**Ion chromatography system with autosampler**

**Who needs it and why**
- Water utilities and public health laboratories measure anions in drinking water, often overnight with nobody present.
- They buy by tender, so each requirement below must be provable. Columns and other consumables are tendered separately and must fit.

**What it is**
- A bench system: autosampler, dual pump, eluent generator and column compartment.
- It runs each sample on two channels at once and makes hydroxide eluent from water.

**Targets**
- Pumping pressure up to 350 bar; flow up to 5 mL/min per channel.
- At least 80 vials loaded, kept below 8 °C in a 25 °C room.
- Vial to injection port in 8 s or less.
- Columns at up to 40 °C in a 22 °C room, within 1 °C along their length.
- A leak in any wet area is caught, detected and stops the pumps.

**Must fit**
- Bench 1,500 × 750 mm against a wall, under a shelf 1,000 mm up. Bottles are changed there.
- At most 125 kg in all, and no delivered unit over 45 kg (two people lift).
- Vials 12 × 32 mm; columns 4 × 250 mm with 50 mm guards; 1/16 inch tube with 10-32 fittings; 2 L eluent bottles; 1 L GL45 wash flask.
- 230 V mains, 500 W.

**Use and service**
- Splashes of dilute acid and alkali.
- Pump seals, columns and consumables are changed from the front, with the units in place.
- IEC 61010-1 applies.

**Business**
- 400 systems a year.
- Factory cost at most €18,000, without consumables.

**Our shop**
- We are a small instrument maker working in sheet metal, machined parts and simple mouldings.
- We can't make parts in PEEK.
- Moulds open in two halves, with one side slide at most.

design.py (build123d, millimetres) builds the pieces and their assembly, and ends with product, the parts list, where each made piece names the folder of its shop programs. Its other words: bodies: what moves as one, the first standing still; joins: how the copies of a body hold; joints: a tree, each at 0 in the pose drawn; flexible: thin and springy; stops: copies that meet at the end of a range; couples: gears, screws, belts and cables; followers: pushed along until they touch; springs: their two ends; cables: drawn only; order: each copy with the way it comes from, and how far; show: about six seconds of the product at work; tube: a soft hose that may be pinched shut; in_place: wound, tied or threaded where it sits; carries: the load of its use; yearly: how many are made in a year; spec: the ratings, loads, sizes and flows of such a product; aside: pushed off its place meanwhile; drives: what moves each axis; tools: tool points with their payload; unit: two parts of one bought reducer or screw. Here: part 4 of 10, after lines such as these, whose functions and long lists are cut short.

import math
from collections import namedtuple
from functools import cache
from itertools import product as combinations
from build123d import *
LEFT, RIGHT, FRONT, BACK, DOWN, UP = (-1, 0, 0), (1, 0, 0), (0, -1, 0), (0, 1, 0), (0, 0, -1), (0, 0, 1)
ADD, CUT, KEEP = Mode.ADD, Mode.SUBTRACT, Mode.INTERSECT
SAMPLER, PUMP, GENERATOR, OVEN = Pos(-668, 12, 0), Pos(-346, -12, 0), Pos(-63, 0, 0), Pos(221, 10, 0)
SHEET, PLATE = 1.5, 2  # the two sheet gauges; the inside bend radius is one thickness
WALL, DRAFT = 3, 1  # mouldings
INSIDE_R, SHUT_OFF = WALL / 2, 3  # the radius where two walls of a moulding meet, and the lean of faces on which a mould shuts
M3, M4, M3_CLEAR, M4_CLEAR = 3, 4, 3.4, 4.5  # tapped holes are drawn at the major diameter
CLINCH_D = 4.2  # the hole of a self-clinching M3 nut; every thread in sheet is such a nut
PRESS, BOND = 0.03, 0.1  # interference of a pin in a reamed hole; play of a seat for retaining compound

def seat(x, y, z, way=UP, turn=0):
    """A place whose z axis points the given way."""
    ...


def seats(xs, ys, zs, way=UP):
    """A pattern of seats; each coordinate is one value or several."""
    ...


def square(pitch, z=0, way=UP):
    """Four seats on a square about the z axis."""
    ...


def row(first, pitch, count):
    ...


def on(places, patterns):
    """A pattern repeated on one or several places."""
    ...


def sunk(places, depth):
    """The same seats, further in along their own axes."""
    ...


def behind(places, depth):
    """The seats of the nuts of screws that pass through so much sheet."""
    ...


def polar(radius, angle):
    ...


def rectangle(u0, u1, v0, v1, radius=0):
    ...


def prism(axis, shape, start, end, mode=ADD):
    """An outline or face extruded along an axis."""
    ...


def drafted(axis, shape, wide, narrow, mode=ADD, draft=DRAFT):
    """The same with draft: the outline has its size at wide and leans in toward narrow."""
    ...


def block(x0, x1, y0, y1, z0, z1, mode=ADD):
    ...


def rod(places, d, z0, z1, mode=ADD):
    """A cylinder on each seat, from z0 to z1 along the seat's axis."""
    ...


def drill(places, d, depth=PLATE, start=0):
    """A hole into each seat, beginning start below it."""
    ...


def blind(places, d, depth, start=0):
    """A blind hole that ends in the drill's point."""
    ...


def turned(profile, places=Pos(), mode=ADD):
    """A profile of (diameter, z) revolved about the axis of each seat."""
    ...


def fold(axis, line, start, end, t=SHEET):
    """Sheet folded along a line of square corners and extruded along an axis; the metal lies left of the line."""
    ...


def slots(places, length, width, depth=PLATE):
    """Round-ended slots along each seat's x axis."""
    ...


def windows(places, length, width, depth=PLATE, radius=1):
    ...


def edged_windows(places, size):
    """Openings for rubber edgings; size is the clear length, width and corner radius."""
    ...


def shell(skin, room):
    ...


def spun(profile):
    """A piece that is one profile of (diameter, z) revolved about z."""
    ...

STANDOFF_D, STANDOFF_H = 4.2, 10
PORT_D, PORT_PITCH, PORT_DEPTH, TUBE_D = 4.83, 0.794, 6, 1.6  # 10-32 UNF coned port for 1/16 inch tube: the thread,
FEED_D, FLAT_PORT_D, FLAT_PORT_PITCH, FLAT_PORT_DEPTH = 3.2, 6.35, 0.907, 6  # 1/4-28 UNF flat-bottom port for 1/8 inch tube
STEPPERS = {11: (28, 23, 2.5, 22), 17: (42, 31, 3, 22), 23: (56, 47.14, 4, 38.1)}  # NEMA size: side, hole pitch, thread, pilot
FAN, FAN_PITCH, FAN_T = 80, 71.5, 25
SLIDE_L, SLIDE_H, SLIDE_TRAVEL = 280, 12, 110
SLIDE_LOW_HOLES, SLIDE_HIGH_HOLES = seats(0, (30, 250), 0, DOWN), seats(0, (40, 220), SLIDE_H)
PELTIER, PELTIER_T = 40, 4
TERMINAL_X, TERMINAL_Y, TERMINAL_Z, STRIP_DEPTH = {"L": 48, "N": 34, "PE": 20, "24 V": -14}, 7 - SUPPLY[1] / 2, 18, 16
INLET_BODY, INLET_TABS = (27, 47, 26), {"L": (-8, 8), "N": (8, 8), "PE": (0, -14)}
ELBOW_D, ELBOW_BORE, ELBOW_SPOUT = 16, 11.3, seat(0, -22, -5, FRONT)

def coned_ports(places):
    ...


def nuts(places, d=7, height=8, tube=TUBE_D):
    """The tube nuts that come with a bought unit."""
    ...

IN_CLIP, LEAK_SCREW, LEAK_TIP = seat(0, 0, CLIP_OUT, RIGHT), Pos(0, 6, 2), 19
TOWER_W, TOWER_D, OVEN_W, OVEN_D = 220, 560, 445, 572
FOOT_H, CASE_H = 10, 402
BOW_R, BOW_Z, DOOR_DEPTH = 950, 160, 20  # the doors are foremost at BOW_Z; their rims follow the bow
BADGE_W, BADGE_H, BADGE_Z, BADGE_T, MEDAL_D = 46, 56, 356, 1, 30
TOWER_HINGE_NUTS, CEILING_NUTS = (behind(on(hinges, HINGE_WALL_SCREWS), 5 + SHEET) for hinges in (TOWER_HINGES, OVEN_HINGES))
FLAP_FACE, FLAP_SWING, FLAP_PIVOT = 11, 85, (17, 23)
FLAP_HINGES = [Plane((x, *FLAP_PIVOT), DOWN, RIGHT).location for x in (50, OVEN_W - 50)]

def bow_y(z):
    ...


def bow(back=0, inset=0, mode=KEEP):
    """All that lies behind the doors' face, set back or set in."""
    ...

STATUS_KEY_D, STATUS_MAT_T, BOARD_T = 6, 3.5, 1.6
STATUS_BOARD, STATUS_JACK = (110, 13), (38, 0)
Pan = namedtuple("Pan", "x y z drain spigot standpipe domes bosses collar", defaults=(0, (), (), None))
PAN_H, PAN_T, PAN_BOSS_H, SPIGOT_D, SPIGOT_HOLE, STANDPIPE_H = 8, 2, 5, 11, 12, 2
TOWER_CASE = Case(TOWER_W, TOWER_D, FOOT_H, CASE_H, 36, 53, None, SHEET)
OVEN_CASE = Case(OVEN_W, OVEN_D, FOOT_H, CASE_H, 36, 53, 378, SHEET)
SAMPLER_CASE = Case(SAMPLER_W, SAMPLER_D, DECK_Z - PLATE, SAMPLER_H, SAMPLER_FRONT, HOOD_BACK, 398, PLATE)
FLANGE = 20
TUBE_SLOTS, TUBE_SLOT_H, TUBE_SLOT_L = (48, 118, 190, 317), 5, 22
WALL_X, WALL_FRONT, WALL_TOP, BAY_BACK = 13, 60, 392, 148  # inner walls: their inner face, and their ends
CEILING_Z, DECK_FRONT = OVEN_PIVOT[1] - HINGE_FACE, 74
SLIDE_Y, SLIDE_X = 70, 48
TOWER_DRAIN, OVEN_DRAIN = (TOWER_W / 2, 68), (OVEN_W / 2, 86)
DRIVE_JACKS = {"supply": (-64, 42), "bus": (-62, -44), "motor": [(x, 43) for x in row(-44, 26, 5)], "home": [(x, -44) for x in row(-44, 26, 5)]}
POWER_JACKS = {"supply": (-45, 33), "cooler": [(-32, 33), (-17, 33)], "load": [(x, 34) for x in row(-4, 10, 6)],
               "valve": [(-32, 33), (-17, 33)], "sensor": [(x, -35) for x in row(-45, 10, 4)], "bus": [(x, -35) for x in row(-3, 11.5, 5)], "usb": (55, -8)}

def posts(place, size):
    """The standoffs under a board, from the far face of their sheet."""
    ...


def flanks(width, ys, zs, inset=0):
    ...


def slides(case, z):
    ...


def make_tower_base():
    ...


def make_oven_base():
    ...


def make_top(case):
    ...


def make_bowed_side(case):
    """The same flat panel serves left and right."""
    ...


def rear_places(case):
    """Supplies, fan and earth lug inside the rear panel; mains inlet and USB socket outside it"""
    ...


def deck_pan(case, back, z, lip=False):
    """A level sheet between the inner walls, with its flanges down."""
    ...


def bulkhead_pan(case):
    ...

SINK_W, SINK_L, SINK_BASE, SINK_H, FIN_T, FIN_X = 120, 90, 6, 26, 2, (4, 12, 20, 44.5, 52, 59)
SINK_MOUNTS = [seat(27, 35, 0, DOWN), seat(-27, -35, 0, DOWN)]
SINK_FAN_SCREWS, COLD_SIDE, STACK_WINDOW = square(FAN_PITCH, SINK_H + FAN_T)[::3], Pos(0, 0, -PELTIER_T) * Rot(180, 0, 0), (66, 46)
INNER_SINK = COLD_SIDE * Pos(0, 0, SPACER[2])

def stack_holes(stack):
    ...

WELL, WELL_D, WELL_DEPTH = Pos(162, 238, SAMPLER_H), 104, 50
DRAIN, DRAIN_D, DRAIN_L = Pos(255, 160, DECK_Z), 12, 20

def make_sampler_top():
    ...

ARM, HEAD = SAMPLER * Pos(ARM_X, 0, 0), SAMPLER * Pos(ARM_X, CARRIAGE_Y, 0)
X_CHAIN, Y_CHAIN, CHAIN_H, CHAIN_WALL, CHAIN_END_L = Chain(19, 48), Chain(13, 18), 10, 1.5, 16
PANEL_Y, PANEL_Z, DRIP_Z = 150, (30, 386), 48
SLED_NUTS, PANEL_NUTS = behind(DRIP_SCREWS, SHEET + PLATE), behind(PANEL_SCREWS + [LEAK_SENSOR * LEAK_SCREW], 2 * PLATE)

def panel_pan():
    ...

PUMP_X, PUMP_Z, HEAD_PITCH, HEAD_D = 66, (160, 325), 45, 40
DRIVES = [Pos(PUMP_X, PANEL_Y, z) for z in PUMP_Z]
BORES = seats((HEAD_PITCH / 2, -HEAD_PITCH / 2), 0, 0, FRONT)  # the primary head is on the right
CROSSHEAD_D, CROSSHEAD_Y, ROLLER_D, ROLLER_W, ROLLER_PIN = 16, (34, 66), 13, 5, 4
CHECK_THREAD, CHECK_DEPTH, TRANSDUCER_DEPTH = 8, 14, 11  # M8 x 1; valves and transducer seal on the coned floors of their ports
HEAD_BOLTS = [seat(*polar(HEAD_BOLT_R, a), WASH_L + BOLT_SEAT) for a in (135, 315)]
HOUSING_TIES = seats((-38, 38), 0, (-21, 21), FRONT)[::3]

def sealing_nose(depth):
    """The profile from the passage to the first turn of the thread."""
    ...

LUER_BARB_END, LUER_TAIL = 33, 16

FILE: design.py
def make_luer_barb():
    """Stands in a priming knob's socket, and takes the priming line."""
    return spun([(TUBE_D, 17), (4.25, 17), (4.25, 24), (7, 24), (7, 26), (2.4, 26), (2.4, 30), (3.1, 30), (2.2, LUER_BARB_END), (TUBE_D, LUER_BARB_END)])


def make_luer_socket():
    """Ends a priming line; it is pulled from its clip, and takes the syringe in front of the bay."""
    return spun([(TUBE_D, -LUER_TAIL), (2.2, -LUER_TAIL), (3.1, -13), (2.4, -13), (2.4, -9), (COLUMN_D, -9), (COLUMN_D, 6), (6.5, 6), (6.5, 12), (4.2, 12), (4.2, 4), (TUBE_D, 4)])


def make_port_plug():
    """Shuts an inlet that has no bottle; z = 0 is the end of the port's nut."""
    return spun([(0, -6), (FEED_D + 0.2, -6), (FEED_D + 0.2, 0), (7, 0), ((7, 5), 1), (0, 5)])


def make_transducer():
    with BuildPart() as transducer:
        turned(sealing_nose(TRANSDUCER_DEPTH) + [(CHECK_THREAD, 0.6), (20, 0.6), (20, 5), (19, 6), (8, 6), (6, 14), (0, 14), (0, -10), (1.5, -10)])
        drill([Pos(*polar(7, a), 6) for a in row(45, 90, 4)], 2.5, 3)
    return transducer.part


# What else the pump's panel carries
DEGASSERS, BLENDERS = seats(176, PANEL_Y + PLATE, [z + 25 for z in PUMP_Z], FRONT), seats(160, PANEL_Y + PLATE, [z - 50 for z in PUMP_Z], FRONT)
DEGASSER_HOLES, DEGASSER_PORTS = seats(0, row(-21, 14, 4), 0), seats((-11, 11), row(-21, 14, 4), 6)
BLENDER_HOLES, BLENDER_PORTS = square(30)[::3], square(13, 5) + [Pos(0, 0, 5)]
MIXER_CLIPS, LUER_CLIPS = seats(72, PANEL_Y, [z - 64 for z in PUMP_Z], FRONT), seats(142, PANEL_Y, [z - 76 for z in PUMP_Z], FRONT)
PANEL_WINDOW = (11, 18, 4)
PANEL_WINDOWS = seats(188.5, PANEL_Y, [z - 45 for z in PUMP_Z], FRONT) + seats(34, PANEL_Y, [z + 40 for z in PUMP_Z], FRONT) + seats(124, PANEL_Y, 68, FRONT)
PULL, PULL_SCREWS = Pos(80, PANEL_Y, 224), seats(80, PANEL_Y + PLATE, (210, 238), BACK)
WASH_PUMP = seat(128, PANEL_Y, 356, FRONT)
WASH_PLATE_SCREWS = [Pos(17, 22, PLATE), Pos(17, -24, PLATE), Pos(-6, -24, PLATE)]
WASH_MOTOR_SCREWS, WASH_SHOE_SCREWS = seats(0, (-8.5, 8.5), PLATE), seats(7, (-19, 19), PLATE + 12)
WASH_TRACK, WASH_TUBE, WASH_TUBE_Z, WASH_ROLLER_D = 24.2, (3.2, 1.6), 9.5, 6
WASH_GAP = 1.4  # between roller and shoe: the tube's two walls, less an eighth
WASH_PINS = [Pos(*polar((WASH_TRACK - WASH_ROLLER_D) / 2 - WASH_GAP, a), 4.5) for a in row(45, 90, 4)]
WASH_TUBE_R, WASH_STAND_X = (WASH_TRACK - WASH_TUBE[0]) / 2, -15
WASH_TUBE_ENDS = seats(WASH_STAND_X - 5, (-WASH_TUBE_R, WASH_TUBE_R), WASH_TUBE_Z, LEFT)
WASH_RACK, RACK_SCREWS = Pos(131, PANEL_Y, 132), seats(131, PANEL_Y - SHEET, (150, 176), FRONT)
WASH_BOTTLE = WASH_RACK * Pos(0, -21, 0)
WASH_PLATE_NUTS = behind(WASH_SHOE_SCREWS, 12 + PLATE)
PUMP_PANEL_NUTS = PANEL_NUTS + behind(MIXER_CLIPS + sunk(on(WASH_PUMP, WASH_PLATE_SCREWS), PLATE) + sunk(RACK_SCREWS, SHEET) + LUER_CLIPS, PLATE)


def make_pump_panel():
    with BuildPart() as panel:
        panel_pan()
        drill(on(DRIVES, BORES), CROSSHEAD_D + 0.5)
        drill(on(on(DRIVES, BORES), HEAD_BOLTS), M4_CLEAR, 60)
        drill(on(DRIVES, HOUSING_TIES) + PULL_SCREWS + sunk(on(DEGASSERS, DEGASSER_HOLES) + on(BLENDERS, BLENDER_HOLES), -PLATE), M3_CLEAR)
        windows(on(DEGASSERS, seats((-11, 11), 0, PLATE)), 10.6, 56.6)
        rod(BLENDERS, 28.5, 0, PLATE, CUT)
        edged_windows(PANEL_WINDOWS, PANEL_WINDOW)
        drill(WASH_PUMP, 26)
        drill(on(WASH_PUMP, WASH_PLATE_NUTS), 7.5, -PLATE)  # room for the nuts of the shoe's screws
        drill(PUMP_PANEL_NUTS, CLINCH_D)
    return panel.part


def make_degasser():
    with BuildPart() as degasser:
        block(-20, 20, -32, 32, -120, 0)
        for x in (-11, 11):
            prism("z", rectangle(x - 5, x + 5, -28, 28, 1), 0, 6)
        nuts(DEGASSER_PORTS[:4])
        nuts(DEGASSER_PORTS[4:], 8, tube=FEED_D)  # the inlets take the 1/8 inch lines from the bottles
        drill(DEGASSER_HOLES, M3, 6)
    return degasser.part


def make_blender():
    with BuildPart() as valve:
        block(-20, 20, -20, 20, -42, 0)
        rod(Pos(), 28, 0, 5)
        nuts(BLENDER_PORTS)
        drill(BLENDER_HOLES, M3, 6)
    return valve.part


def make_mixer():
    return spun([(1.7, -36), (7, -36), (7, -29), (12, -29), (12, -20), (14, -20), (14, 14), (18, 14), (18, 24), (12, 24), (12, 31), (7, 31), (7, 38), (1.7, 38)])


def make_pull():
    with BuildPart() as pull:
        prism("x", [(0, -20), (0, 20), ((-34, 20), 14), ((-34, -20), 14)], -3, 3)
        prism("x", rectangle(-29, -11, -15, 15, 8), -3, 3, CUT)
        blind([PULL.inverse() * screw * Pos(0, 0, -PLATE) for screw in PULL_SCREWS], M3, 8)
    return pull.part


def make_wash_plate():
    with BuildPart() as plate:
        fold("y", [(WASH_STAND_X, 18), (WASH_STAND_X, 0), (22, 0)], -29, 27, PLATE)
        drill(WASH_PLATE_SCREWS + WASH_MOTOR_SCREWS, M3_CLEAR)
        drill(Pos(0, 0, PLATE), 7.4)
        drill(WASH_PLATE_NUTS, CLINCH_D)
        slots(on(WASH_TUBE_ENDS, [Rot(0, 0, 90) * Pos(-8, 0, -5)]), 16 + WASH_TUBE[0], WASH_TUBE[0])
    return plate.part


def make_wash_motor():
    with BuildPart() as motor:
        turned([(4.06, -20), (0, -20), (0, -48), (24, -48), (24, -21), (25, -21), (25, 0), (7, 0), (7, 2), (4.06, 2)])
        drill(sunk(WASH_MOTOR_SCREWS, PLATE), M3, 6)
    return motor.part


def make_wash_shaft():
    with BuildPart() as shaft:
        rod(Pos(), 4, -19.9, 17)
        block(1.5, 3, -3, 3, 3, 17, CUT)
    return shaft.part


WASH_ROTOR_SCREW = seat(9.5, 0, 15.3, RIGHT)
WASH_ROTOR_PROFILE = [(4, 4.5), (21, 4.5), (22, 5), (22, WASH_TUBE_Z - 3), (9, WASH_TUBE_Z - 3), (9, WASH_TUBE_Z + 3), (22, WASH_TUBE_Z + 3), (22, 18), (21, 18.5), (4, 18.5)]


def make_wash_tube():
    """Its two collars lie against the plate, so that the rollers cannot drag it in."""
    (d, bore), x, r = WASH_TUBE, WASH_TUBE_ENDS[0].position.X, WASH_TUBE_R
    with BuildPart() as tube:
        line = Pos(0, 0, WASH_TUBE_Z) * Wire([Edge.make_line((x, -r), (0, -r)), Edge.make_three_point_arc((0, -r), (r, 0), (0, r)), Edge.make_line((0, r), (x, r))])
        with BuildSketch(Plane(WASH_TUBE_ENDS[0])):
            Circle(d / 2)
            Circle(bore / 2, mode=CUT)
        sweep(path=line)
        turned([(d - 0.4, -5), (6, -5), (6, -1), (d - 0.4, -1)], WASH_TUBE_ENDS)
    return tube.part


def make_wash_rotor():
    with BuildPart() as rotor:
        turned(WASH_ROTOR_PROFILE)
        rod(WASH_PINS, 3 - PRESS, 0, 14, CUT)
        rod(WASH_ROTOR_SCREW, M3, -9, 2, CUT)
    return rotor.part


def make_wash_shoe():
    with BuildPart() as shoe:
        prism("z", [((2, -24), 2), ((12, -24), 3), ((19, -12), 8), ((19, 12), 8), ((12, 24), 3), ((2, 24), 2)], PLATE, PLATE + 12)
        rod(Pos(), WASH_TRACK, 0, 20, CUT)
        drill(WASH_SHOE_SCREWS, M3_CLEAR, 12)
    return shoe.part


def make_wash_rack():
    with BuildPart() as rack:
        fold("z", [(19, -24), (19, 0), (-19, 0), (-19, -24)], 5, 52)
        fold("x", [(-41, 12), (-41, -SHEET), (0, -SHEET), (0, 30)], -13, 13)
        drill([WASH_RACK.inverse() * screw for screw in RACK_SCREWS], M3_CLEAR)
    return rack.part


def make_wash_bottle():
    with BuildPart() as bottle:
        prism("z", rectangle(-17, 17, -17, 17, 5), 0, 66)
        fillet(bottle.edges().group_by(Axis.Z)[-1], 4)
        turned([(0, 66), (22, 66), (22, 70), (27, 70), ((27, 86), 2), (0, 86)])
        prism("z", rectangle(-16, 16, -16, 16, 4), 1, 62, CUT)
        rod(seats((-5, 5), 0, 0), 3.2, 60, 86, CUT)
    return bottle.part


# ---------------------------------------------------------------- eluent generator

CARTRIDGE, CARTRIDGE_POD_D, CARTRIDGE_Z = (70, 100, 230), 60, 190
CARTRIDGES, CARTRIDGE_VENT = seats((56, 130), 96, CARTRIDGE_Z), seat(0, 20, CARTRIDGE[2] - 78)
HOLDER_SCREWS = seats((32, 93, 154), PANEL_Y - PLATE, CARTRIDGE_Z - 13, FRONT)
TRAPS, GAS_STRIPPERS, COILS = seats((56, 138), PANEL_Y, 88, FRONT), seats(184, PANEL_Y, (140, 270), FRONT), seats(181, PANEL_Y, (205, 350), FRONT)
EAR_T = 3  # traps, strippers and suppressors have mounting ears, and are screwed on from the user's side
TRAP_SCREWS, STRIPPER_SCREWS = seats(0, (-23, 23), EAR_T), seats(0, (-38, 38), EAR_T)
GENERATOR_WINDOWS = seats((56, 130), PANEL_Y, (140, 362), FRONT) + seats(97, PANEL_Y, 104, FRONT)
GENERATOR_WINDOW, GENERATOR_PANEL_NUTS = (18, 14, 4), PANEL_NUTS + behind(sunk(HOLDER_SCREWS, PLATE) + COILS, PLATE)
CONSUMABLE_NUTS = behind(on(TRAPS, TRAP_SCREWS) + on(GAS_STRIPPERS, STRIPPER_SCREWS), EAR_T + PLATE)


def make_generator_panel():
    with BuildPart() as panel:
        panel_pan()
        drill(GENERATOR_PANEL_NUTS + CONSUMABLE_NUTS, CLINCH_D)
        edged_windows(GENERATOR_WINDOWS, GENERATOR_WINDOW)
    return panel.part


def make_cartridge_holder():
    with BuildPart() as holder:
        fold("x", [(PANEL_Y, CARTRIDGE_Z - FLANGE), (PANEL_Y, CARTRIDGE_Z), (48, CARTRIDGE_Z), (48, CARTRIDGE_Z - 14)], 19, 167, PLATE)
        drill(CARTRIDGES, CARTRIDGE_POD_D + 1)
        drill(HOLDER_SCREWS, M3_CLEAR)
    return holder.part


def make_cartridge():
    """An electrolyte reservoir over its high-pressure electrolysis pod; z = 0 is the reservoir's shoulder."""
    w, d, h = CARTRIDGE
    with BuildPart() as cartridge:
        prism("z", rectangle(-w / 2, w / 2, -d / 2, d / 2, 12), 0, h - 78)
        fillet(cartridge.edges().group_by(Axis.Z)[-1], 8)
        turned([(0, -62), (44, -62), (44, -52), (CARTRIDGE_POD_D, -48), (CARTRIDGE_POD_D, 0), (0, 0)])
        nuts(seats((-11, 11), 0, -62, DOWN) + [CARTRIDGE_VENT])
    return cartridge.part


def make_trap():
    with BuildPart() as trap:
        prism("x", rectangle(-19, 19, 0, 38, 6), -29, 29)
        nuts(seats((-18, -6, 6, 18), 0, 38))
        prism("z", rectangle(-8, 8, -27, 27, 3), 0, EAR_T)
        block(-8, 8, -19, 19, 0, 6)
        drill(TRAP_SCREWS, M3_CLEAR, EAR_T)
    return trap.part


def make_gas_stripper():
    with BuildPart() as stripper:
        prism("z", rectangle(-14, 14, -42, 42, 4), 0, EAR_T)
        prism("z", rectangle(-14, 14, -34, 34, 4), 0, 44)
        nuts(seats(0, row(-27, 18, 4), 44))
        drill(STRIPPER_SCREWS, M3_CLEAR, EAR_T)
    return stripper.part


def make_coil():
    return spun([(M3_CLEAR, 0), (28, 0), (28, 1), (26, 1), (26, 9), (28, 9), (28, 10), (12, 10), (12, 2), (M3_CLEAR, 2)])


# ---------------------------------------------------------------- thermal compartment

ZONE_BACK, ZONE_FLOOR_Z, ZONE_SHELF_Z = OVEN_CASE.bulkhead, 44, 178
ZONE_DECKS = (ZONE_FLOOR_Z, ZONE_SHELF_Z, CEILING_Z)
STACKS = seats(OVEN_W / 2, ZONE_BACK + PLATE, (110, 300), BACK)
ZONE_WINDOWS, ZONE_WINDOW = seats((120, OVEN_W - 120), ZONE_BACK, (130, 215), FRONT), (30, 22, 6)
DOOR_LEAD_HOLE, DOOR_LEAD_NOTCH = seat(375, ZONE_BACK, 26, FRONT), seat(395, ZONE_BACK, 398, FRONT)
ZONE_PAD = (280, 340, 8)
# Foam lines the column zone on all sides, and the back of the upper zone: the bulkhead with the outer sinks lies outside it
LINING_T, SIDE_LINING_T, FLOOR_LINING_T, SEAL_SQUEEZE = 12, 6, 10, 0.3
LINING_Y = ZONE_BACK - LINING_T
ZONE_SPANS = ((ZONE_FLOOR_Z, ZONE_SHELF_Z - SHEET), (ZONE_SHELF_Z, CEILING_Z - SHEET))
WALL_PAD = (LINING_Y - 64, ZONE_SHELF_Z - FLANGE - ZONE_FLOOR_Z, SIDE_LINING_T)
WALL_PADS = flanks(OVEN_W, LINING_Y - WALL_PAD[0] / 2, ZONE_FLOOR_Z + WALL_PAD[1] / 2, WALL_X + SIDE_LINING_T)
# The seals only stop draughts: those that face a door are pressed lightly, so that its torque hinges keep it shut
STRIP_SEAL, HEAD_SEAL, JAMB_T = (330, 14, 12), (348, 10, 6), 12  # behind the lower door's strip, and along the upper door's top rim
STRIP_SEAL_AT, HEAD_SEAL_AT = Pos(OVEN_W / 2, DOOR_DEPTH - SEAL_SQUEEZE + STRIP_SEAL[1] / 2, ZONE_SHELF_Z), seat(OVEN_W / 2, 55.6, CASE_H - SHEET, DOWN)
DOOR_LEAD_PASS = seat(330, 44, ZONE_FLOOR_Z)
DRAIN_PIPE = (10, 12, ZONE_FLOOR_Z + FLOOR_LINING_T - FOOT_H - PLATE)  # bore, diameter and length
COLUMN_TRAY_Z, COLUMN_TRAY_Y, COLUMN_PANEL_Y = ZONE_FLOOR_Z + SLIDE_H, (64, 304), 170
COLUMN_TRAY_SCREWS = sunk(on(slides(OVEN_CASE, ZONE_FLOOR_Z), SLIDE_HIGH_HOLES), -PLATE)
COLUMN_PANEL_SCREWS = seats((110, OVEN_W / 2, OVEN_W - 110), COLUMN_PANEL_Y + 14, COLUMN_TRAY_Z + 2 * PLATE)
INJECTORS = seats((56, OVEN_W - 56), COLUMN_PANEL_Y + PLATE, 108, FRONT)
INJECTOR_HOLES, INJECTOR_PORTS = square(34)[::3], [Pos(*polar(9.5, a), 30) for a in row(0, 60, 6)]
COLUMN_D, COLUMN_Z, GUARD_AT = 9.5, (140, 84), ((150, 121), (OVEN_W - 150, 103))
COLUMN_CLIPS = seats((OVEN_W / 2 - 90, OVEN_W / 2 + 90), COLUMN_PANEL_Y, COLUMN_Z, FRONT) + [seat(x, COLUMN_PANEL_Y, z, FRONT) for x, z in GUARD_AT]
EXCHANGERS = [seat(OVEN_W - x, COLUMN_PANEL_Y, z, FRONT) for x, z in GUARD_AT]
EXCHANGER_SCREWS = seats((-12, 12), 0, 8)
OVEN_LEAK_SENSOR = seat(OVEN_W / 2, COLUMN_PANEL_Y, COLUMN_TRAY_Z + PLATE + PAN_T + 0.5 + LEAK_TIP, FRONT)
COLUMN_PAN = Pan((25, OVEN_W - 25), (COLUMN_TRAY_Y[0] + 5, COLUMN_PANEL_Y), COLUMN_TRAY_Z + PLATE, OVEN_DRAIN, 3, STANDPIPE_H, COLUMN_TRAY_SCREWS[::2])  # sealed to the panel with silicone
RISERS, BAFFLE_T = seats((101, 345), 60, ZONE_SHELF_Z), 10  # where the columns' outlets rise into the upper zone
DETECTOR, DETECTORS = (167, 99, 69), seats((112, OVEN_W - 112), 190, ZONE_SHELF_Z)
DETECTOR_SCREWS = seats((-60, 60), (-9, DETECTOR[1] + 9), SHEET)
DETECTOR_BOARD, DETECTOR_BOARD_AT, DETECTOR_JACKS = (90, 60), seat(0, 50, DETECTOR[2] - STANDOFF_H, DOWN), {"bus": (-24, -24), "cell": (24, 24), "heater": (-26, 24), "probe": (-12, 24)}
# The cell and its inlet's heat exchanger share a heated block, which stands off the box on nylon spacers under a foam cover
CELL_BASE, CELL_BLOCK_X, CELL_BLOCK_Y, CELL_BLOCK_T, CELL_SPACER_H = seat(0, 0, 42, FRONT), (-32, 32), (-26, 14), 8, 8
CELL = CELL_BASE * Pos(0, 0, CELL_SPACER_H + CELL_BLOCK_T)
CELL_SCREWS, CELL_HALF, CELL_BORE, CELL_BLOCK_SCREWS = seats((-8, 8), -7, 16), 16, 0.5, seats((-27, 27), -6, 0)
CELL_PORTS, ELECTRODES, CELL_PROBE, CELL_PIN_DEPTH = flanks(0, 3, 8, -CELL_HALF), seats((-2, 2), 12, 8, BACK), Pos(0, 0.5, 16), 9
CELL_EXCHANGER, CELL_HEATER, HEATER_D, HEATER_L = Pos(0, -19, 0), seat(0, CELL_BLOCK_Y[1], -CELL_BLOCK_T / 2, BACK), 4, 25
CELL_COVER_TOP, CELL_COVER_WALL = 26, 5
CELL_LEAD_HOLES = on(CELL_BASE, seats((48, -48), 12, 0))

SUPPRESSORS, SUPPRESSOR_HOLES = seats((112, OVEN_W - 112), 115, ZONE_SHELF_Z + PAN_BOSS_H), seats((-78, 78), 0, EAR_T)
SUPPRESSOR_SCREWS = on(SUPPRESSORS, SUPPRESSOR_HOLES)  # thumb screws: a suppressor lifts out by hand, which frees the cell's cover behind it
SHELF_PAN = Pan((20, OVEN_W - 20), (DECK_FRONT + 3, 173), ZONE_SHELF_Z, (OVEN_W / 2, 140), 16, bosses=sunk(SUPPRESSOR_SCREWS, EAR_T + PAN_BOSS_H))  # drains into the column pan, beside its sensor
# A pan under each cold sink takes its condensate. The upper one drains by a hose into the lower one, and that by an elbow and a second hose into the drain pipe
CONDENSATE_DRAIN = (OVEN_W / 2 + 72, 340)
CONDENSATE_PAN = Pan((OVEN_W / 2 - 74, OVEN_W / 2 + 86), (316, LINING_Y), 0, CONDENSATE_DRAIN, 8)  # sealed to the rear pad with silicone
CONDENSATE_PANS = seats(0, 0, (ZONE_FLOOR_Z + FLOOR_LINING_T, ZONE_SHELF_Z))
CONDENSATE_ELBOW, DRAIN_BRANCH = Pos(*CONDENSATE_DRAIN, ZONE_FLOOR_Z - SHEET), seat(0, 20, 15, BACK)
# The lower fan draws all its air through the middle of the column panel and along a duct. It returns through the panel's ends and over its top, and so runs along the columns
DUCT_HALF, DUCT_Y, DUCT_TOP, DUCT_FOOT, DUCT_MOUTH = 52, (COLUMN_PANEL_Y + PLATE + 0.5, 313), 154, 16, 72
DUCT_SCREWS = seats((OVEN_W / 2 - DUCT_HALF - 10, OVEN_W / 2 + DUCT_HALF + 10), (210, 290), COLUMN_TRAY_Z + 2 * PLATE)
AIR_SLOT, AIR_SLOT_Z = (32, 8), row(76, 11, 7)
INTAKE_SLOTS, RETURN_SLOTS = (seats((OVEN_W / 2 - x, OVEN_W / 2 + x), COLUMN_PANEL_Y, AIR_SLOT_Z, FRONT) for x in (22, 124))
# Each thermistor stands on a nylon post of its own, in the air that its fan draws in: the lower one between the columns, the upper one on a free corner of its fan.
# A zone's cut-out lies on the inner sink
PROBE_POST_D, PROBE_POST_H = 4.3, 12
PROBE_POSTS = [seat(OVEN_W / 2, COLUMN_PANEL_Y, sum(COLUMN_Z) / 2, FRONT, -90), STACKS[1] * INNER_SINK * square(FAN_PITCH, SINK_H + FAN_T)[1] * Rot(0, 0, -135)]
THERMISTORS = sunk(PROBE_POSTS, -PROBE_POST_H)
CUT_OUTS = on(STACKS, [INNER_SINK * seat(*tuple(SINK_MOUNTS[1].position)[:2], SINK_BASE, UP, 180)])
SHELF_NUTS = behind(on(DETECTORS, DETECTOR_SCREWS), 2 * SHEET)
SUPPRESSOR_NUTS = behind(SUPPRESSOR_SCREWS, EAR_T + PAN_BOSS_H + SHEET)
COLUMN_TRAY_NUTS, CELL_NUTS = behind(COLUMN_PANEL_SCREWS, 2 * PLATE), behind(on(CELL, CELL_BLOCK_SCREWS), CELL_BLOCK_T + CELL_SPACER_H + SHEET)
COLUMN_PANEL_NUTS = behind(COLUMN_CLIPS + sunk(on(EXCHANGERS, EXCHANGER_SCREWS), 8) + sunk([OVEN_LEAK_SENSOR * LEAK_SCREW], 2), PLATE)
DUCT_NUTS = behind(DUCT_SCREWS, 2 * PLATE)


def make_zone_floor():
    with BuildPart() as floor:
        deck_pan(OVEN_CASE, ZONE_BACK, ZONE_FLOOR_Z, lip=True)
        drill(seat(*OVEN_DRAIN, ZONE_FLOOR_Z), DRAIN_PIPE[1] + 0.5)
        drill(seat(*CONDENSATE_DRAIN, ZONE_FLOOR_Z), ELBOW_D)
        drill(on(slides(OVEN_CASE, ZONE_FLOOR_Z - SHEET), SLIDE_LOW_HOLES), M3_CLEAR)
    return floor.part


def make_zone_shelf():
    with BuildPart() as shelf:
        deck_pan(OVEN_CASE, ZONE_BACK, ZONE_SHELF_Z, lip=True)
        drill(SHELF_NUTS + SUPPRESSOR_NUTS, CLINCH_D)
        drill(seat(*SHELF_PAN.drain, ZONE_SHELF_Z), SPIGOT_HOLE)
        drill(seat(*CONDENSATE_DRAIN, ZONE_SHELF_Z), SPIGOT_HOLE)
    return shelf.part


def make_baffle():
    """Presses on the rims of both doors, and so shuts their seam and parts the two zones."""
    with BuildPart() as baffle:
        prism("z", rectangle(WALL_X + 0.5, OVEN_W - WALL_X - 0.5, DOOR_DEPTH - SEAL_SQUEEZE, DECK_FRONT, 3), ZONE_SHELF_Z - BAFFLE_T, ZONE_SHELF_Z)
        drill(RISERS, 12, BAFFLE_T)
    return baffle.part


def make_zone_ceiling():
    with BuildPart() as ceiling:
        deck_pan(OVEN_CASE, ZONE_BACK, CEILING_Z)
        drill(CEILING_NUTS, CLINCH_D)
    return ceiling.part


def make_oven_bulkhead():
    with BuildPart() as bulkhead:
        bulkhead_pan(OVEN_CASE)
        for stack in STACKS:
            stack_holes(stack)
        edged_windows(ZONE_WINDOWS, ZONE_WINDOW)
        windows(DOOR_LEAD_NOTCH, 16, 14, radius=4)
        drill(DOOR_LEAD_HOLE, 8)
    return bulkhead.part


def make_rear_pad(zone):
    """Lines the back of the lower (0) or upper (1) zone; the leads pass through narrow slits."""
    stack = STACKS[zone] * Pos(0, 0, -PLATE)
    with BuildPart() as pad:
        prism("y", rectangle(WALL_X + 2, OVEN_W - WALL_X - 2, *ZONE_SPANS[zone], 3), LINING_Y, ZONE_BACK)
        windows(stack, *STACK_WINDOW, LINING_T, 3)
        slots(on(stack, seats(51, (-16, 16), 0)), 46, LINING_T / 2, LINING_T)  # for the module's leads
        rod(on(stack, SINK_MOUNTS), 7, 0, LINING_T, CUT)
        slots(sunk(ZONE_WINDOWS[zone::2], -LINING_T), ZONE_WINDOW[0], 8, LINING_T)
    return pad.part


def make_shelf_pad():
    top = ZONE_SHELF_Z - SHEET
    with BuildPart() as pad:
        prism("z", rectangle(WALL_X + 5, OVEN_W - WALL_X - 5, DECK_FRONT + 3, LINING_Y, 3), top - LINING_T, top)
        rod(SHELF_NUTS + SUPPRESSOR_NUTS, 8, 0, LINING_T, CUT)
        drill(seat(*CONDENSATE_DRAIN, top), DRAIN_D, LINING_T)
        drill(seat(*SHELF_PAN.drain, top), SPIGOT_D, LINING_T)
    return pad.part


def make_floor_pad():
    """Lies between the slides."""
    with BuildPart() as pad:
        prism("z", rectangle(SLIDE_X + 19, OVEN_W - SLIDE_X - 19, DECK_FRONT, LINING_Y, 3), ZONE_FLOOR_Z, ZONE_FLOOR_Z + FLOOR_LINING_T)
        rod(seat(*OVEN_DRAIN, ZONE_FLOOR_Z), DRAIN_PIPE[1] - 0.5, 0, FLOOR_LINING_T, CUT)
        rod(seat(*CONDENSATE_DRAIN, ZONE_FLOOR_Z), ELBOW_D + 2, 0, FLOOR_LINING_T, CUT)
    return pad.part


def make_sill_pad():
    """Shuts the column zone below: it reaches from the floor's lip into the hollow of the lower door."""
    z0, front = ZONE_FLOOR_Z - FLOOR_LINING_T, bow_y(ZONE_FLOOR_Z - FLOOR_LINING_T / 2) + WALL - SEAL_SQUEEZE
    left = [(WALL_X + 0.5, DECK_FRONT), (WALL_X + 0.5, WALL_FRONT - 0.5), (4, WALL_FRONT - 0.5), (4, front)]
    with BuildPart() as pad:
        prism("z", left + [(OVEN_W - x, y) for x, y in left[::-1]], z0, ZONE_FLOOR_Z)
        for hinge in FLAP_HINGES:
            block(hinge.position.X - 5, hinge.position.X + 5, 0, FLAP_PIVOT[0] + 4, z0, ZONE_FLOOR_Z, CUT)
        drill(DOOR_LEAD_PASS, 5, FLOOR_LINING_T)
    return pad.part


def make_jamb():
    """Lines a side panel's front and presses on the doors' rims; the tubes come in under its foot."""
    with BuildPart() as jamb:
        block(0, JAMB_T, 0, WALL_FRONT, ZONE_FLOOR_Z, 384)
        bow(DOOR_DEPTH - SEAL_SQUEEZE)
        block(0, JAMB_T, 0, 48, ZONE_FLOOR_Z, TUBE_SLOTS[0] + 1.5, CUT)
    return jamb.part


def make_column_tray():
    (y0, y1), z = COLUMN_TRAY_Y, COLUMN_TRAY_Z
    with BuildPart() as tray:
        fold("y", [(20, z + 14), (20, z), (OVEN_W - 20, z), (OVEN_W - 20, z + 14)], y0 + 6, y1, PLATE)
        fold("x", [(y0, z + 22), (y0, z), (y0 + 30, z)], 27, OVEN_W - 27, PLATE)
        drill(COLUMN_TRAY_SCREWS, M3_CLEAR)
        drill(COLUMN_TRAY_NUTS + DUCT_NUTS, CLINCH_D)
        drill(seat(*OVEN_DRAIN, z, DOWN), SPIGOT_HOLE)
    return tray.part


def make_column_panel():
    z = COLUMN_TRAY_Z + PLATE
    with BuildPart() as panel:
        fold("x", [(COLUMN_PANEL_Y, 152), (COLUMN_PANEL_Y, z), (COLUMN_PANEL_Y + 22, z)], 28, OVEN_W - 28, PLATE)
        rod(INJECTORS, 32.5, 0, PLATE, CUT)
        drill(COLUMN_PANEL_SCREWS + sunk(on(INJECTORS, INJECTOR_HOLES), -PLATE), M3_CLEAR)
        drill(COLUMN_PANEL_NUTS + PROBE_POSTS[:1], CLINCH_D)
        slots(INTAKE_SLOTS + RETURN_SLOTS, *AIR_SLOT)
    return panel.part


def make_air_duct():
    """Rides on the column tray; with the tray in, its mouth stands before the fan."""
    (y0, y1), z, x0, x1 = DUCT_Y, COLUMN_TRAY_Z + PLATE, OVEN_W / 2 - DUCT_HALF, OVEN_W / 2 + DUCT_HALF
    with BuildPart() as duct:
        fold("y", [(x1 + DUCT_FOOT, z + PLATE), (x1, z + PLATE), (x1, DUCT_TOP), (x0, DUCT_TOP), (x0, z + PLATE), (x0 - DUCT_FOOT, z + PLATE)], y0, y1 - 7, PLATE)
        block(0, OVEN_W, y0, COLUMN_PANEL_Y + 24, z, z + 7, CUT)  # passes over the panel's foot
        fold("x", [(y1, z + 6), (y1, DUCT_TOP), (y1 - 20, DUCT_TOP)], x0 + 4, x1 - 4, PLATE)
        drill(seat(OVEN_W / 2, y1, STACKS[0].position.Z, BACK), DUCT_MOUTH)
        drill(DUCT_SCREWS, M3_CLEAR)
    return duct.part


def make_drain_pipe():
    """A tee, whose barb takes the condensate hose."""
    bore, d, length = DRAIN_PIPE
    with BuildPart() as pipe:
        rod(Pos(), d, 0, length)
        rod(DRAIN_BRANCH, 6, -20, 0)
        rod(Pos(), bore, 0, length, CUT)
        drill(DRAIN_BRANCH, 4.4, 20)
    return pipe.part


def make_probe_post():
    """A nylon pillar whose ribbed foot is pushed into a hole; z = 0 is the hole's mouth."""
    return spun([(0, -6), (PROBE_POST_D - 1, -6), (PROBE_POST_D, -5), (PROBE_POST_D, 0), (7, 0), (7, PROBE_POST_H), (M3, PROBE_POST_H), (M3, PROBE_POST_H - 6), (0, PROBE_POST_H - 6)])


def make_injector():
    with BuildPart() as valve:
        block(-22, 22, -22, 22, -80, 0)
        turned([(0, 0), (32, 0), ((32, 30), 2), (0, 30)])
        rod(Pos(), 16.1, -70, 24, CUT)
        rod(Pos(), 6.1, -80, -69, CUT)
        nuts(INJECTOR_PORTS)
        drill(INJECTOR_HOLES, M3, 6)
    return valve.part


def make_injector_rotor():
    with BuildPart() as rotor:
        turned([(0, -86), (6, -86), (6, -69.9), (16, -69.9), (16, 23.9), (0, 23.9)])
        block(0, 16, -2, 2, -86, -83)  # position flag
    return rotor.part


def make_column(length):
    half = length / 2
    end = [(COLUMN_D, half - 12), (13, half - 12), (13, half + 5), (7, half + 5), (7, half + 13), (1.7, half + 13), (1.7, half), (4, half)]
    return spun([(d, -z) for d, z in end[::-1]] + end)


def make_exchanger():
    with BuildPart() as exchanger:
        block(-24, 24, -6, 6, 0, 8)
        nuts([seat(-24, 0, 4, LEFT), seat(24, 0, 4, RIGHT)])
        drill(EXCHANGER_SCREWS, M3_CLEAR, 8)
    return exchanger.part


def make_suppressor():
    with BuildPart() as suppressor:
        prism("x", rectangle(-22, 22, 0, 42, 5), -70, 70)
        nuts(seats((-55, -38, 38, 55), -22, 21, FRONT))
        prism("z", rectangle(-84, 84, -9, 9, 3), 0, EAR_T)
        drill(SUPPRESSOR_HOLES, M3_CLEAR, EAR_T)
    return suppressor.part


def make_detector_box():
    w, d, h = DETECTOR
    with BuildPart() as box:
        fold("x", [(d + 16, SHEET), (d, SHEET), (d, h), (0, h), (0, SHEET), (-16, SHEET)], -w / 2, w / 2)
        drill(DETECTOR_SCREWS, M3_CLEAR)
        drill(CELL_NUTS, CLINCH_D)
        rod(posts(DETECTOR_BOARD_AT, DETECTOR_BOARD), STANDOFF_D, 0, SHEET, CUT)
        drill(CELL_LEAD_HOLES, 8)
    return box.part


def make_cell():
    """Two electrodes, sealed in with epoxy, stand in a fine passage between two ports; a thermistor lies beside them."""
    with BuildPart() as cell:
        block(-CELL_HALF, CELL_HALF, -12, 12, 0, 16)
        coned_ports(CELL_PORTS)
        drill(CELL_PORTS, CELL_BORE, CELL_HALF + 1)
        drill(ELECTRODES + [CELL_PROBE], 2, CELL_PIN_DEPTH)
        drill(CELL_SCREWS, M3_CLEAR, 16)
    return cell.part


def make_cell_block():
    """z = 0 is the face that carries the cell."""
    with BuildPart() as heated:
        block(*CELL_BLOCK_X, *CELL_BLOCK_Y, -CELL_BLOCK_T, 0)
        drill(CELL_BLOCK_SCREWS, M3_CLEAR, CELL_BLOCK_T)
        drill(sunk(CELL_SCREWS, 16) + sunk(on(CELL_EXCHANGER, EXCHANGER_SCREWS), 8), M3, CELL_BLOCK_T)
        blind(CELL_HEATER, HEATER_D + BOND, HEATER_L)
    return heated.part


def cell_cover_body(inset=0):
    (x0, x1), (y0, y1), grow, rim = CELL_BLOCK_X, CELL_BLOCK_Y, CELL_COVER_WALL - inset + 0.2, -CELL_BLOCK_T - CELL_SPACER_H
    with BuildPart() as body:
        drafted("z", rectangle(x0 - grow, x1 + grow, y0 - grow, y1 + grow, grow + 0.8), rim, CELL_COVER_TOP - inset)
        if inset:  # notches, open to the rim, for the tubes and the leads
            for y, top in ((CELL_PORTS[0].position.Y, 10), (CELL_EXCHANGER.position.Y, 6)):
                drafted("z", rectangle(x0 - 8, x1 + 8, y - 2.7, y + 2.7), rim, top, draft=SHUT_OFF)
            drafted("z", rectangle(-5.3, 5.3, 0, y1 + 8), rim, CELL_COVER_TOP - inset, draft=SHUT_OFF)
    return body.part


def make_cell_cover():
    """A foam cap that is pushed over the block."""
    return shell(cell_cover_body(), cell_cover_body(CELL_COVER_WALL))


def make_probe():
    """A thermistor or a bimetal cut-out on a tab."""
    with BuildPart() as probe:
        rod(Pos(), 8, 0, 2)
        block(-2.5, 2.5, 0, 16, 0, 2)
        block(-2.5, 2.5, 6, 16, 0, 5)
        rod(Pos(), M3_CLEAR, 0, 2, CUT)
    return probe.part


# ---------------------------------------------------------------- bottle caddy, about the middle of its base

CADDY = PUMP * Pos(TOWER_W / 2, 294, CASE_H + 3)
CADDY_HALF, LINER_HALF, LINER_R, LINER_H, LINER_T = (104, 116), (103, 111), 55, 171, 2
POST, POST_H, RAIL_D, RAIL_R, RAIL_H, RAIL_X, RAIL_OUT = (24, 16), 18, 5, 8, 160, 84, 107
POST_X, POST_Y = CADDY_HALF[0] - POST[0] / 2, CADDY_HALF[1] - POST[1] / 2
POSTS = [Pos(sx * POST_X, sy * POST_Y, PLATE) * Rot(0, 0, 90 - 90 * sx) for sx in (-1, 1) for sy in (-1, 1)]
POST_SCREWS = on(POSTS, [seat(5, 0, -PLATE, DOWN)])
BOTTLE_D, SHORT_BOTTLE_H, BOTTLE_H, TALL_BOTTLE_H, BOTTLE_NECK = 95, 299, 312, 360, 42
BOTTLES = seats((-48.5, 48.5), (-52, 52), PLATE + LINER_T)  # front left, rear left, front right, rear right
END_FILTERS = on(BOTTLES[3], seats((-10, 10), 0, 1.5))
WASH_FLASK, WASH_FLASK_H = WELL * Pos(0, 0, -WELL_DEPTH), 218  # 1 L, GL45
CADDY_BADGE = seat(0, -LINER_HALF[1], PLATE + LINER_H, FRONT) * Rot(DRAFT, 0, 0) * Pos(0, -BADGE_H / 2, 0)
# A leak sensor hangs in the liner, in the gap between the left bottles
HANGER_X = -95
LINER_LEAK_SENSOR = seat(HANGER_X + SHEET, 0, PLATE + LINER_T + 0.5 + LEAK_TIP, RIGHT)
HANGER_NUT = behind(LINER_LEAK_SENSOR * LEAK_SCREW, 2 + SHEET)


def make_caddy_base():
    hx, hy = CADDY_HALF
    with BuildPart() as base:
        prism("z", rectangle(-hx, hx, -hy, hy, 4), 0, PLATE)
        drill(POST_SCREWS, M3_CLEAR)
    return base.part


def make_post():
    with BuildPart() as post:
        prism("z", rectangle(-POST[0] / 2, POST[0] / 2, -POST[1] / 2, POST[1] / 2, 3), 0, POST_H)
        drill(seat(RAIL_X - POST_X, 0, POST_H), RAIL_D + BOND, POST_H)
        blind(seat(5, 0, 0, DOWN), M3, 10)
    return post.part


def rail_points():
    front = [(RAIL_X, -POST_Y, PLATE), (RAIL_X, -POST_Y, RAIL_H), (RAIL_OUT, -POST_Y, RAIL_H)]
    return front + [(x, -y, z) for x, y, z in front[::-1]]


def make_rail():
    with BuildPart() as rail:
        with BuildLine() as line:
            FilletPolyline(*rail_points(), radius=RAIL_R)
        with BuildSketch(Plane(rail_points()[0])):
            Circle(RAIL_D / 2)
        sweep(path=line.wire())
    return rail.part


def liner_body(inset=0):
    hx, hy = (v - inset for v in LINER_HALF)
    with BuildPart() as body:
        drafted("z", rectangle(-hx, hx, -hy, hy, LINER_R - inset), PLATE + LINER_H + inset, PLATE + inset)
        fillet(body.edges().group_by(Axis.Z)[0], 5 - inset)
    return body.part


def make_caddy_liner():
    return shell(liner_body(), liner_body(LINER_T))


def make_sensor_hanger():
    """Stands on the liner's floor, with its foot short of the sensor's tip, and hooks over the rim above the rail."""
    x, rim, floor = -LINER_HALF[0] - SHEET - 0.5, PLATE + LINER_H, PLATE + LINER_T
    with BuildPart() as hanger:
        fold("y", [(x, rim - 8), (x, rim), (HANGER_X, rim), (HANGER_X, floor), (HANGER_X + 11, floor)], -8, 8)
        drill(HANGER_NUT, CLINCH_D)
    return hanger.part


# ---------------------------------------------------------------- wiring and plumbing

Carrier, Line = namedtuple("Carrier", "body origin"), namedtuple("Line", "d finish")
IN_SAMPLER, IN_PUMP, IN_GENERATOR, IN_OVEN = (Carrier("frame", module) for module in (SAMPLER, PUMP, GENERATOR, OVEN))
ON_ARM, ON_HEAD, ON_NEEDLE = Carrier("arm", ARM), Carrier("needle head", HEAD), Carrier("needle slide", HEAD)
ON_PUMP_SLED, ON_PUMP_DOOR = Carrier("pump sled", PUMP), Carrier("pump door", PUMP)
ON_KNOBS = [Carrier(f"priming knob {n}", PUMP) for n in (1, 2)]
ON_GENERATOR_SLED, ON_GENERATOR_DOOR = Carrier("generator sled", GENERATOR), Carrier("generator door", GENERATOR)
ON_TRAY, ON_UPPER_DOOR, ON_LOWER_DOOR = Carrier("column tray", OVEN), Carrier("upper door", OVEN), Carrier("lower door", OVEN)
BEND = 3.3  # radius, in diameters

LIVE, NEUTRAL, EARTH = Line(2.4, "brown plastic"), Line(2.4, "blue plastic"), Line(2.4, "green and yellow plastic")  # 0.75 mm2 each
FEED, MOTOR_LEAD, TWIN, DATA = Line(4.2, "red plastic"), Line(3.6, "black plastic"), Line(3, "black plastic"), Line(3.5, "grey plastic")  # 2 x 1, 4 x 0.34, 2 x 0.25, 4 x 0.14 mm2
FLEX_LEAD = Line(3, "black rubber")  # 4 x 0.25 mm2, finely stranded
SIGNAL, RED_WIRE, BLACK_WIRE = Line(2.4, "grey plastic"), Line(1.4, "red plastic"), Line(1.4, "black plastic")  # 4 x 0.08 mm2; single cores of 0.5 mm2
PEEK, PFA, WASTE, WASH, RED_TUBE = (Line(TUBE_D, "#c9b48c plastic"), Line(FEED_D, "clear"), Line(TUBE_D, "white plastic"),
                                    Line(2.4, "#efe6c8 rubber"), Line(FEED_D, "#5e1414 plastic"))
COIL_LEAD, COAX = Line(4, "grey plastic"), Line(1.4, "grey plastic")  # 5 x 0.14 mm2; one screened core
DRAIN_HOSE, LEAK_HOSE, PRIMING = Line(DRAIN_D, "black rubber"), Line(8, "clear"), Line(2.4, "clear")
DRAG_CHAIN = Line(CHAIN_H, "black plastic")  # 16 x 7 inside and R48 for X, 10 x 7 and R18 for Y; the links are drawn as one round strand


def cable(line, *route):
    """A route names a carrier, then the terminals and corners that it carries, in its own frame. Between two bodies the line hangs in a free loop."""
    legs, through = [], []
    for item in route:
        if not isinstance(item, Carrier):
            legs[-1][1].append((origin * (item if isinstance(item, Location) else Pos(item))).position)
            continue
        origin = item.origin
        if not legs or legs[-1][0] != item.body:
            legs.append((item.body, []))
    for body, corners in legs:
        ways = [(b - a).normalized() for a, b in zip(corners, corners[1:])]
        for corner, before, after in zip(corners, ways[:1] + ways, ways + ways[-1:]):
            reach = BEND * line.d * (after - before).length / (after + before).length
            for point, way in ((corner - before * reach, before), (corner + after * reach, after)):
                if not through or (point - through[-1][1]).length > 1.5:
                    through.append([body, point, way])
    return {"d": line.d, "finish": line.finish, "through": through}


def jack(board, at, pin=0, back=False):
    """The socket at a place on a board."""
    return board * (seat(at[0] + pin, at[1], 0, DOWN) if back else seat(at[0] + pin, at[1], BOARD_T))


def drive_jack(board, name, k=None):
    return jack(board, DRIVE_JACKS[name] if k is None else DRIVE_JACKS[name][k])


def power_jack(board, name, k=None, pin=0):
    return jack(board, POWER_JACKS[name] if k is None else POWER_JACKS[name][k], pin)


def status_jack(strip):
    return jack(strip * Pos(0, 0, -STATUS_MAT_T - BOARD_T), STATUS_JACK, back=True)


def supply_terminal(rear, name, supply=0, beside=0):
    return rear.supplies[supply] * seat(TERMINAL_X[name] - beside, TERMINAL_Y, TERMINAL_Z)


def inlet_tab(rear, name):
    return rear.inlet * seat(*INLET_TABS[name], -INLET_BODY[2], DOWN)


def edge_of(place, half, z, angle):
    """The seat where a lead leaves a unit's side."""
    return place * Rot(0, 0, angle) * seat(half, 0, z, RIGHT)


def motor_lead(place, size, length, angle):
    return edge_of(place, STEPPERS[size][0] / 2, 7 - length, angle)


def sensor_lead(place, angle=0):
    return edge_of(place, 7, 3, angle)


def fan_lead(place, angle):
    return edge_of(place, FAN / 2, FAN_T / 2, angle)


def peltier_lead(stack, angle, offset):
    return edge_of(stack, PELTIER / 2, -3, angle) * Pos(offset, 0, 0)


def back_of(place, length, x=0):
    return place * seat(x, 0, -length, DOWN)


def nut_end(place, length=8):
    return place * Pos(0, 0, length)


SAMPLER_REAR, TOWER_REAR, OVEN_REAR = (rear_places(case) for case in (SAMPLER_CASE, TOWER_CASE, OVEN_CASE))
LEAK_LEAD, PROBE_LEAD, CUT_OUT_LEADS = seat(0, -6, 22), seat(0, 16, 3, BACK), flanks(0, 12, 3, -2.5)
LUG_ENDS = [seat(0, 14, 2, BACK), seat(0, 10, 3.5), seat(2, 10, 2, RIGHT)]
CARTRIDGE_PORTS, TRAP_PORTS, STRIPPER_PORTS = seats((-11, 11), 0, -70, DOWN), seats((-18, -6, 6, 18), 0, 46), seats(0, row(-27, 18, 4), 52)
SUPPRESSOR_PORTS, COIL_ENDS = seats((-55, -38, 38, 55), -30, 21, FRONT), seats((-10, 10), 0, 10)
EXCHANGER_PORTS = [seat(-32, 0, 4, LEFT), seat(32, 0, 4, RIGHT)]
COLUMNS = on(seats(OVEN_W / 2, COLUMN_PANEL_Y, COLUMN_Z, FRONT), [IN_CLIP])
GUARDS, MIXERS = on(COLUMN_CLIPS[4:], [IN_CLIP]), on(MIXER_CLIPS, [IN_CLIP])
FEED_CAP_PORTS = on(PUMP.inverse() * CADDY * BOTTLES[3], seats((-10, 10), 0, TALL_BOTTLE_H + 11))
LUER_SOCKETS, CELLS = on(LUER_CLIPS, [IN_CLIP]), on(DETECTORS, [CELL])
FLASK_PORT = WASH_FLASK * Pos(-10, 0, WASH_FLASK_H + 11)


# ---------------------------------------------------------------- assembly

if __name__ == "__main__":
    tower_base = make_tower_base()
    compartment_base = make_oven_base()
    tower_top = make_top(TOWER_CASE)
    compartment_top = make_top(OVEN_CASE)
    sampler_top = make_sampler_top()
    tower_side = make_bowed_side(TOWER_CASE)
    compartment_side = make_bowed_side(OVEN_CASE)
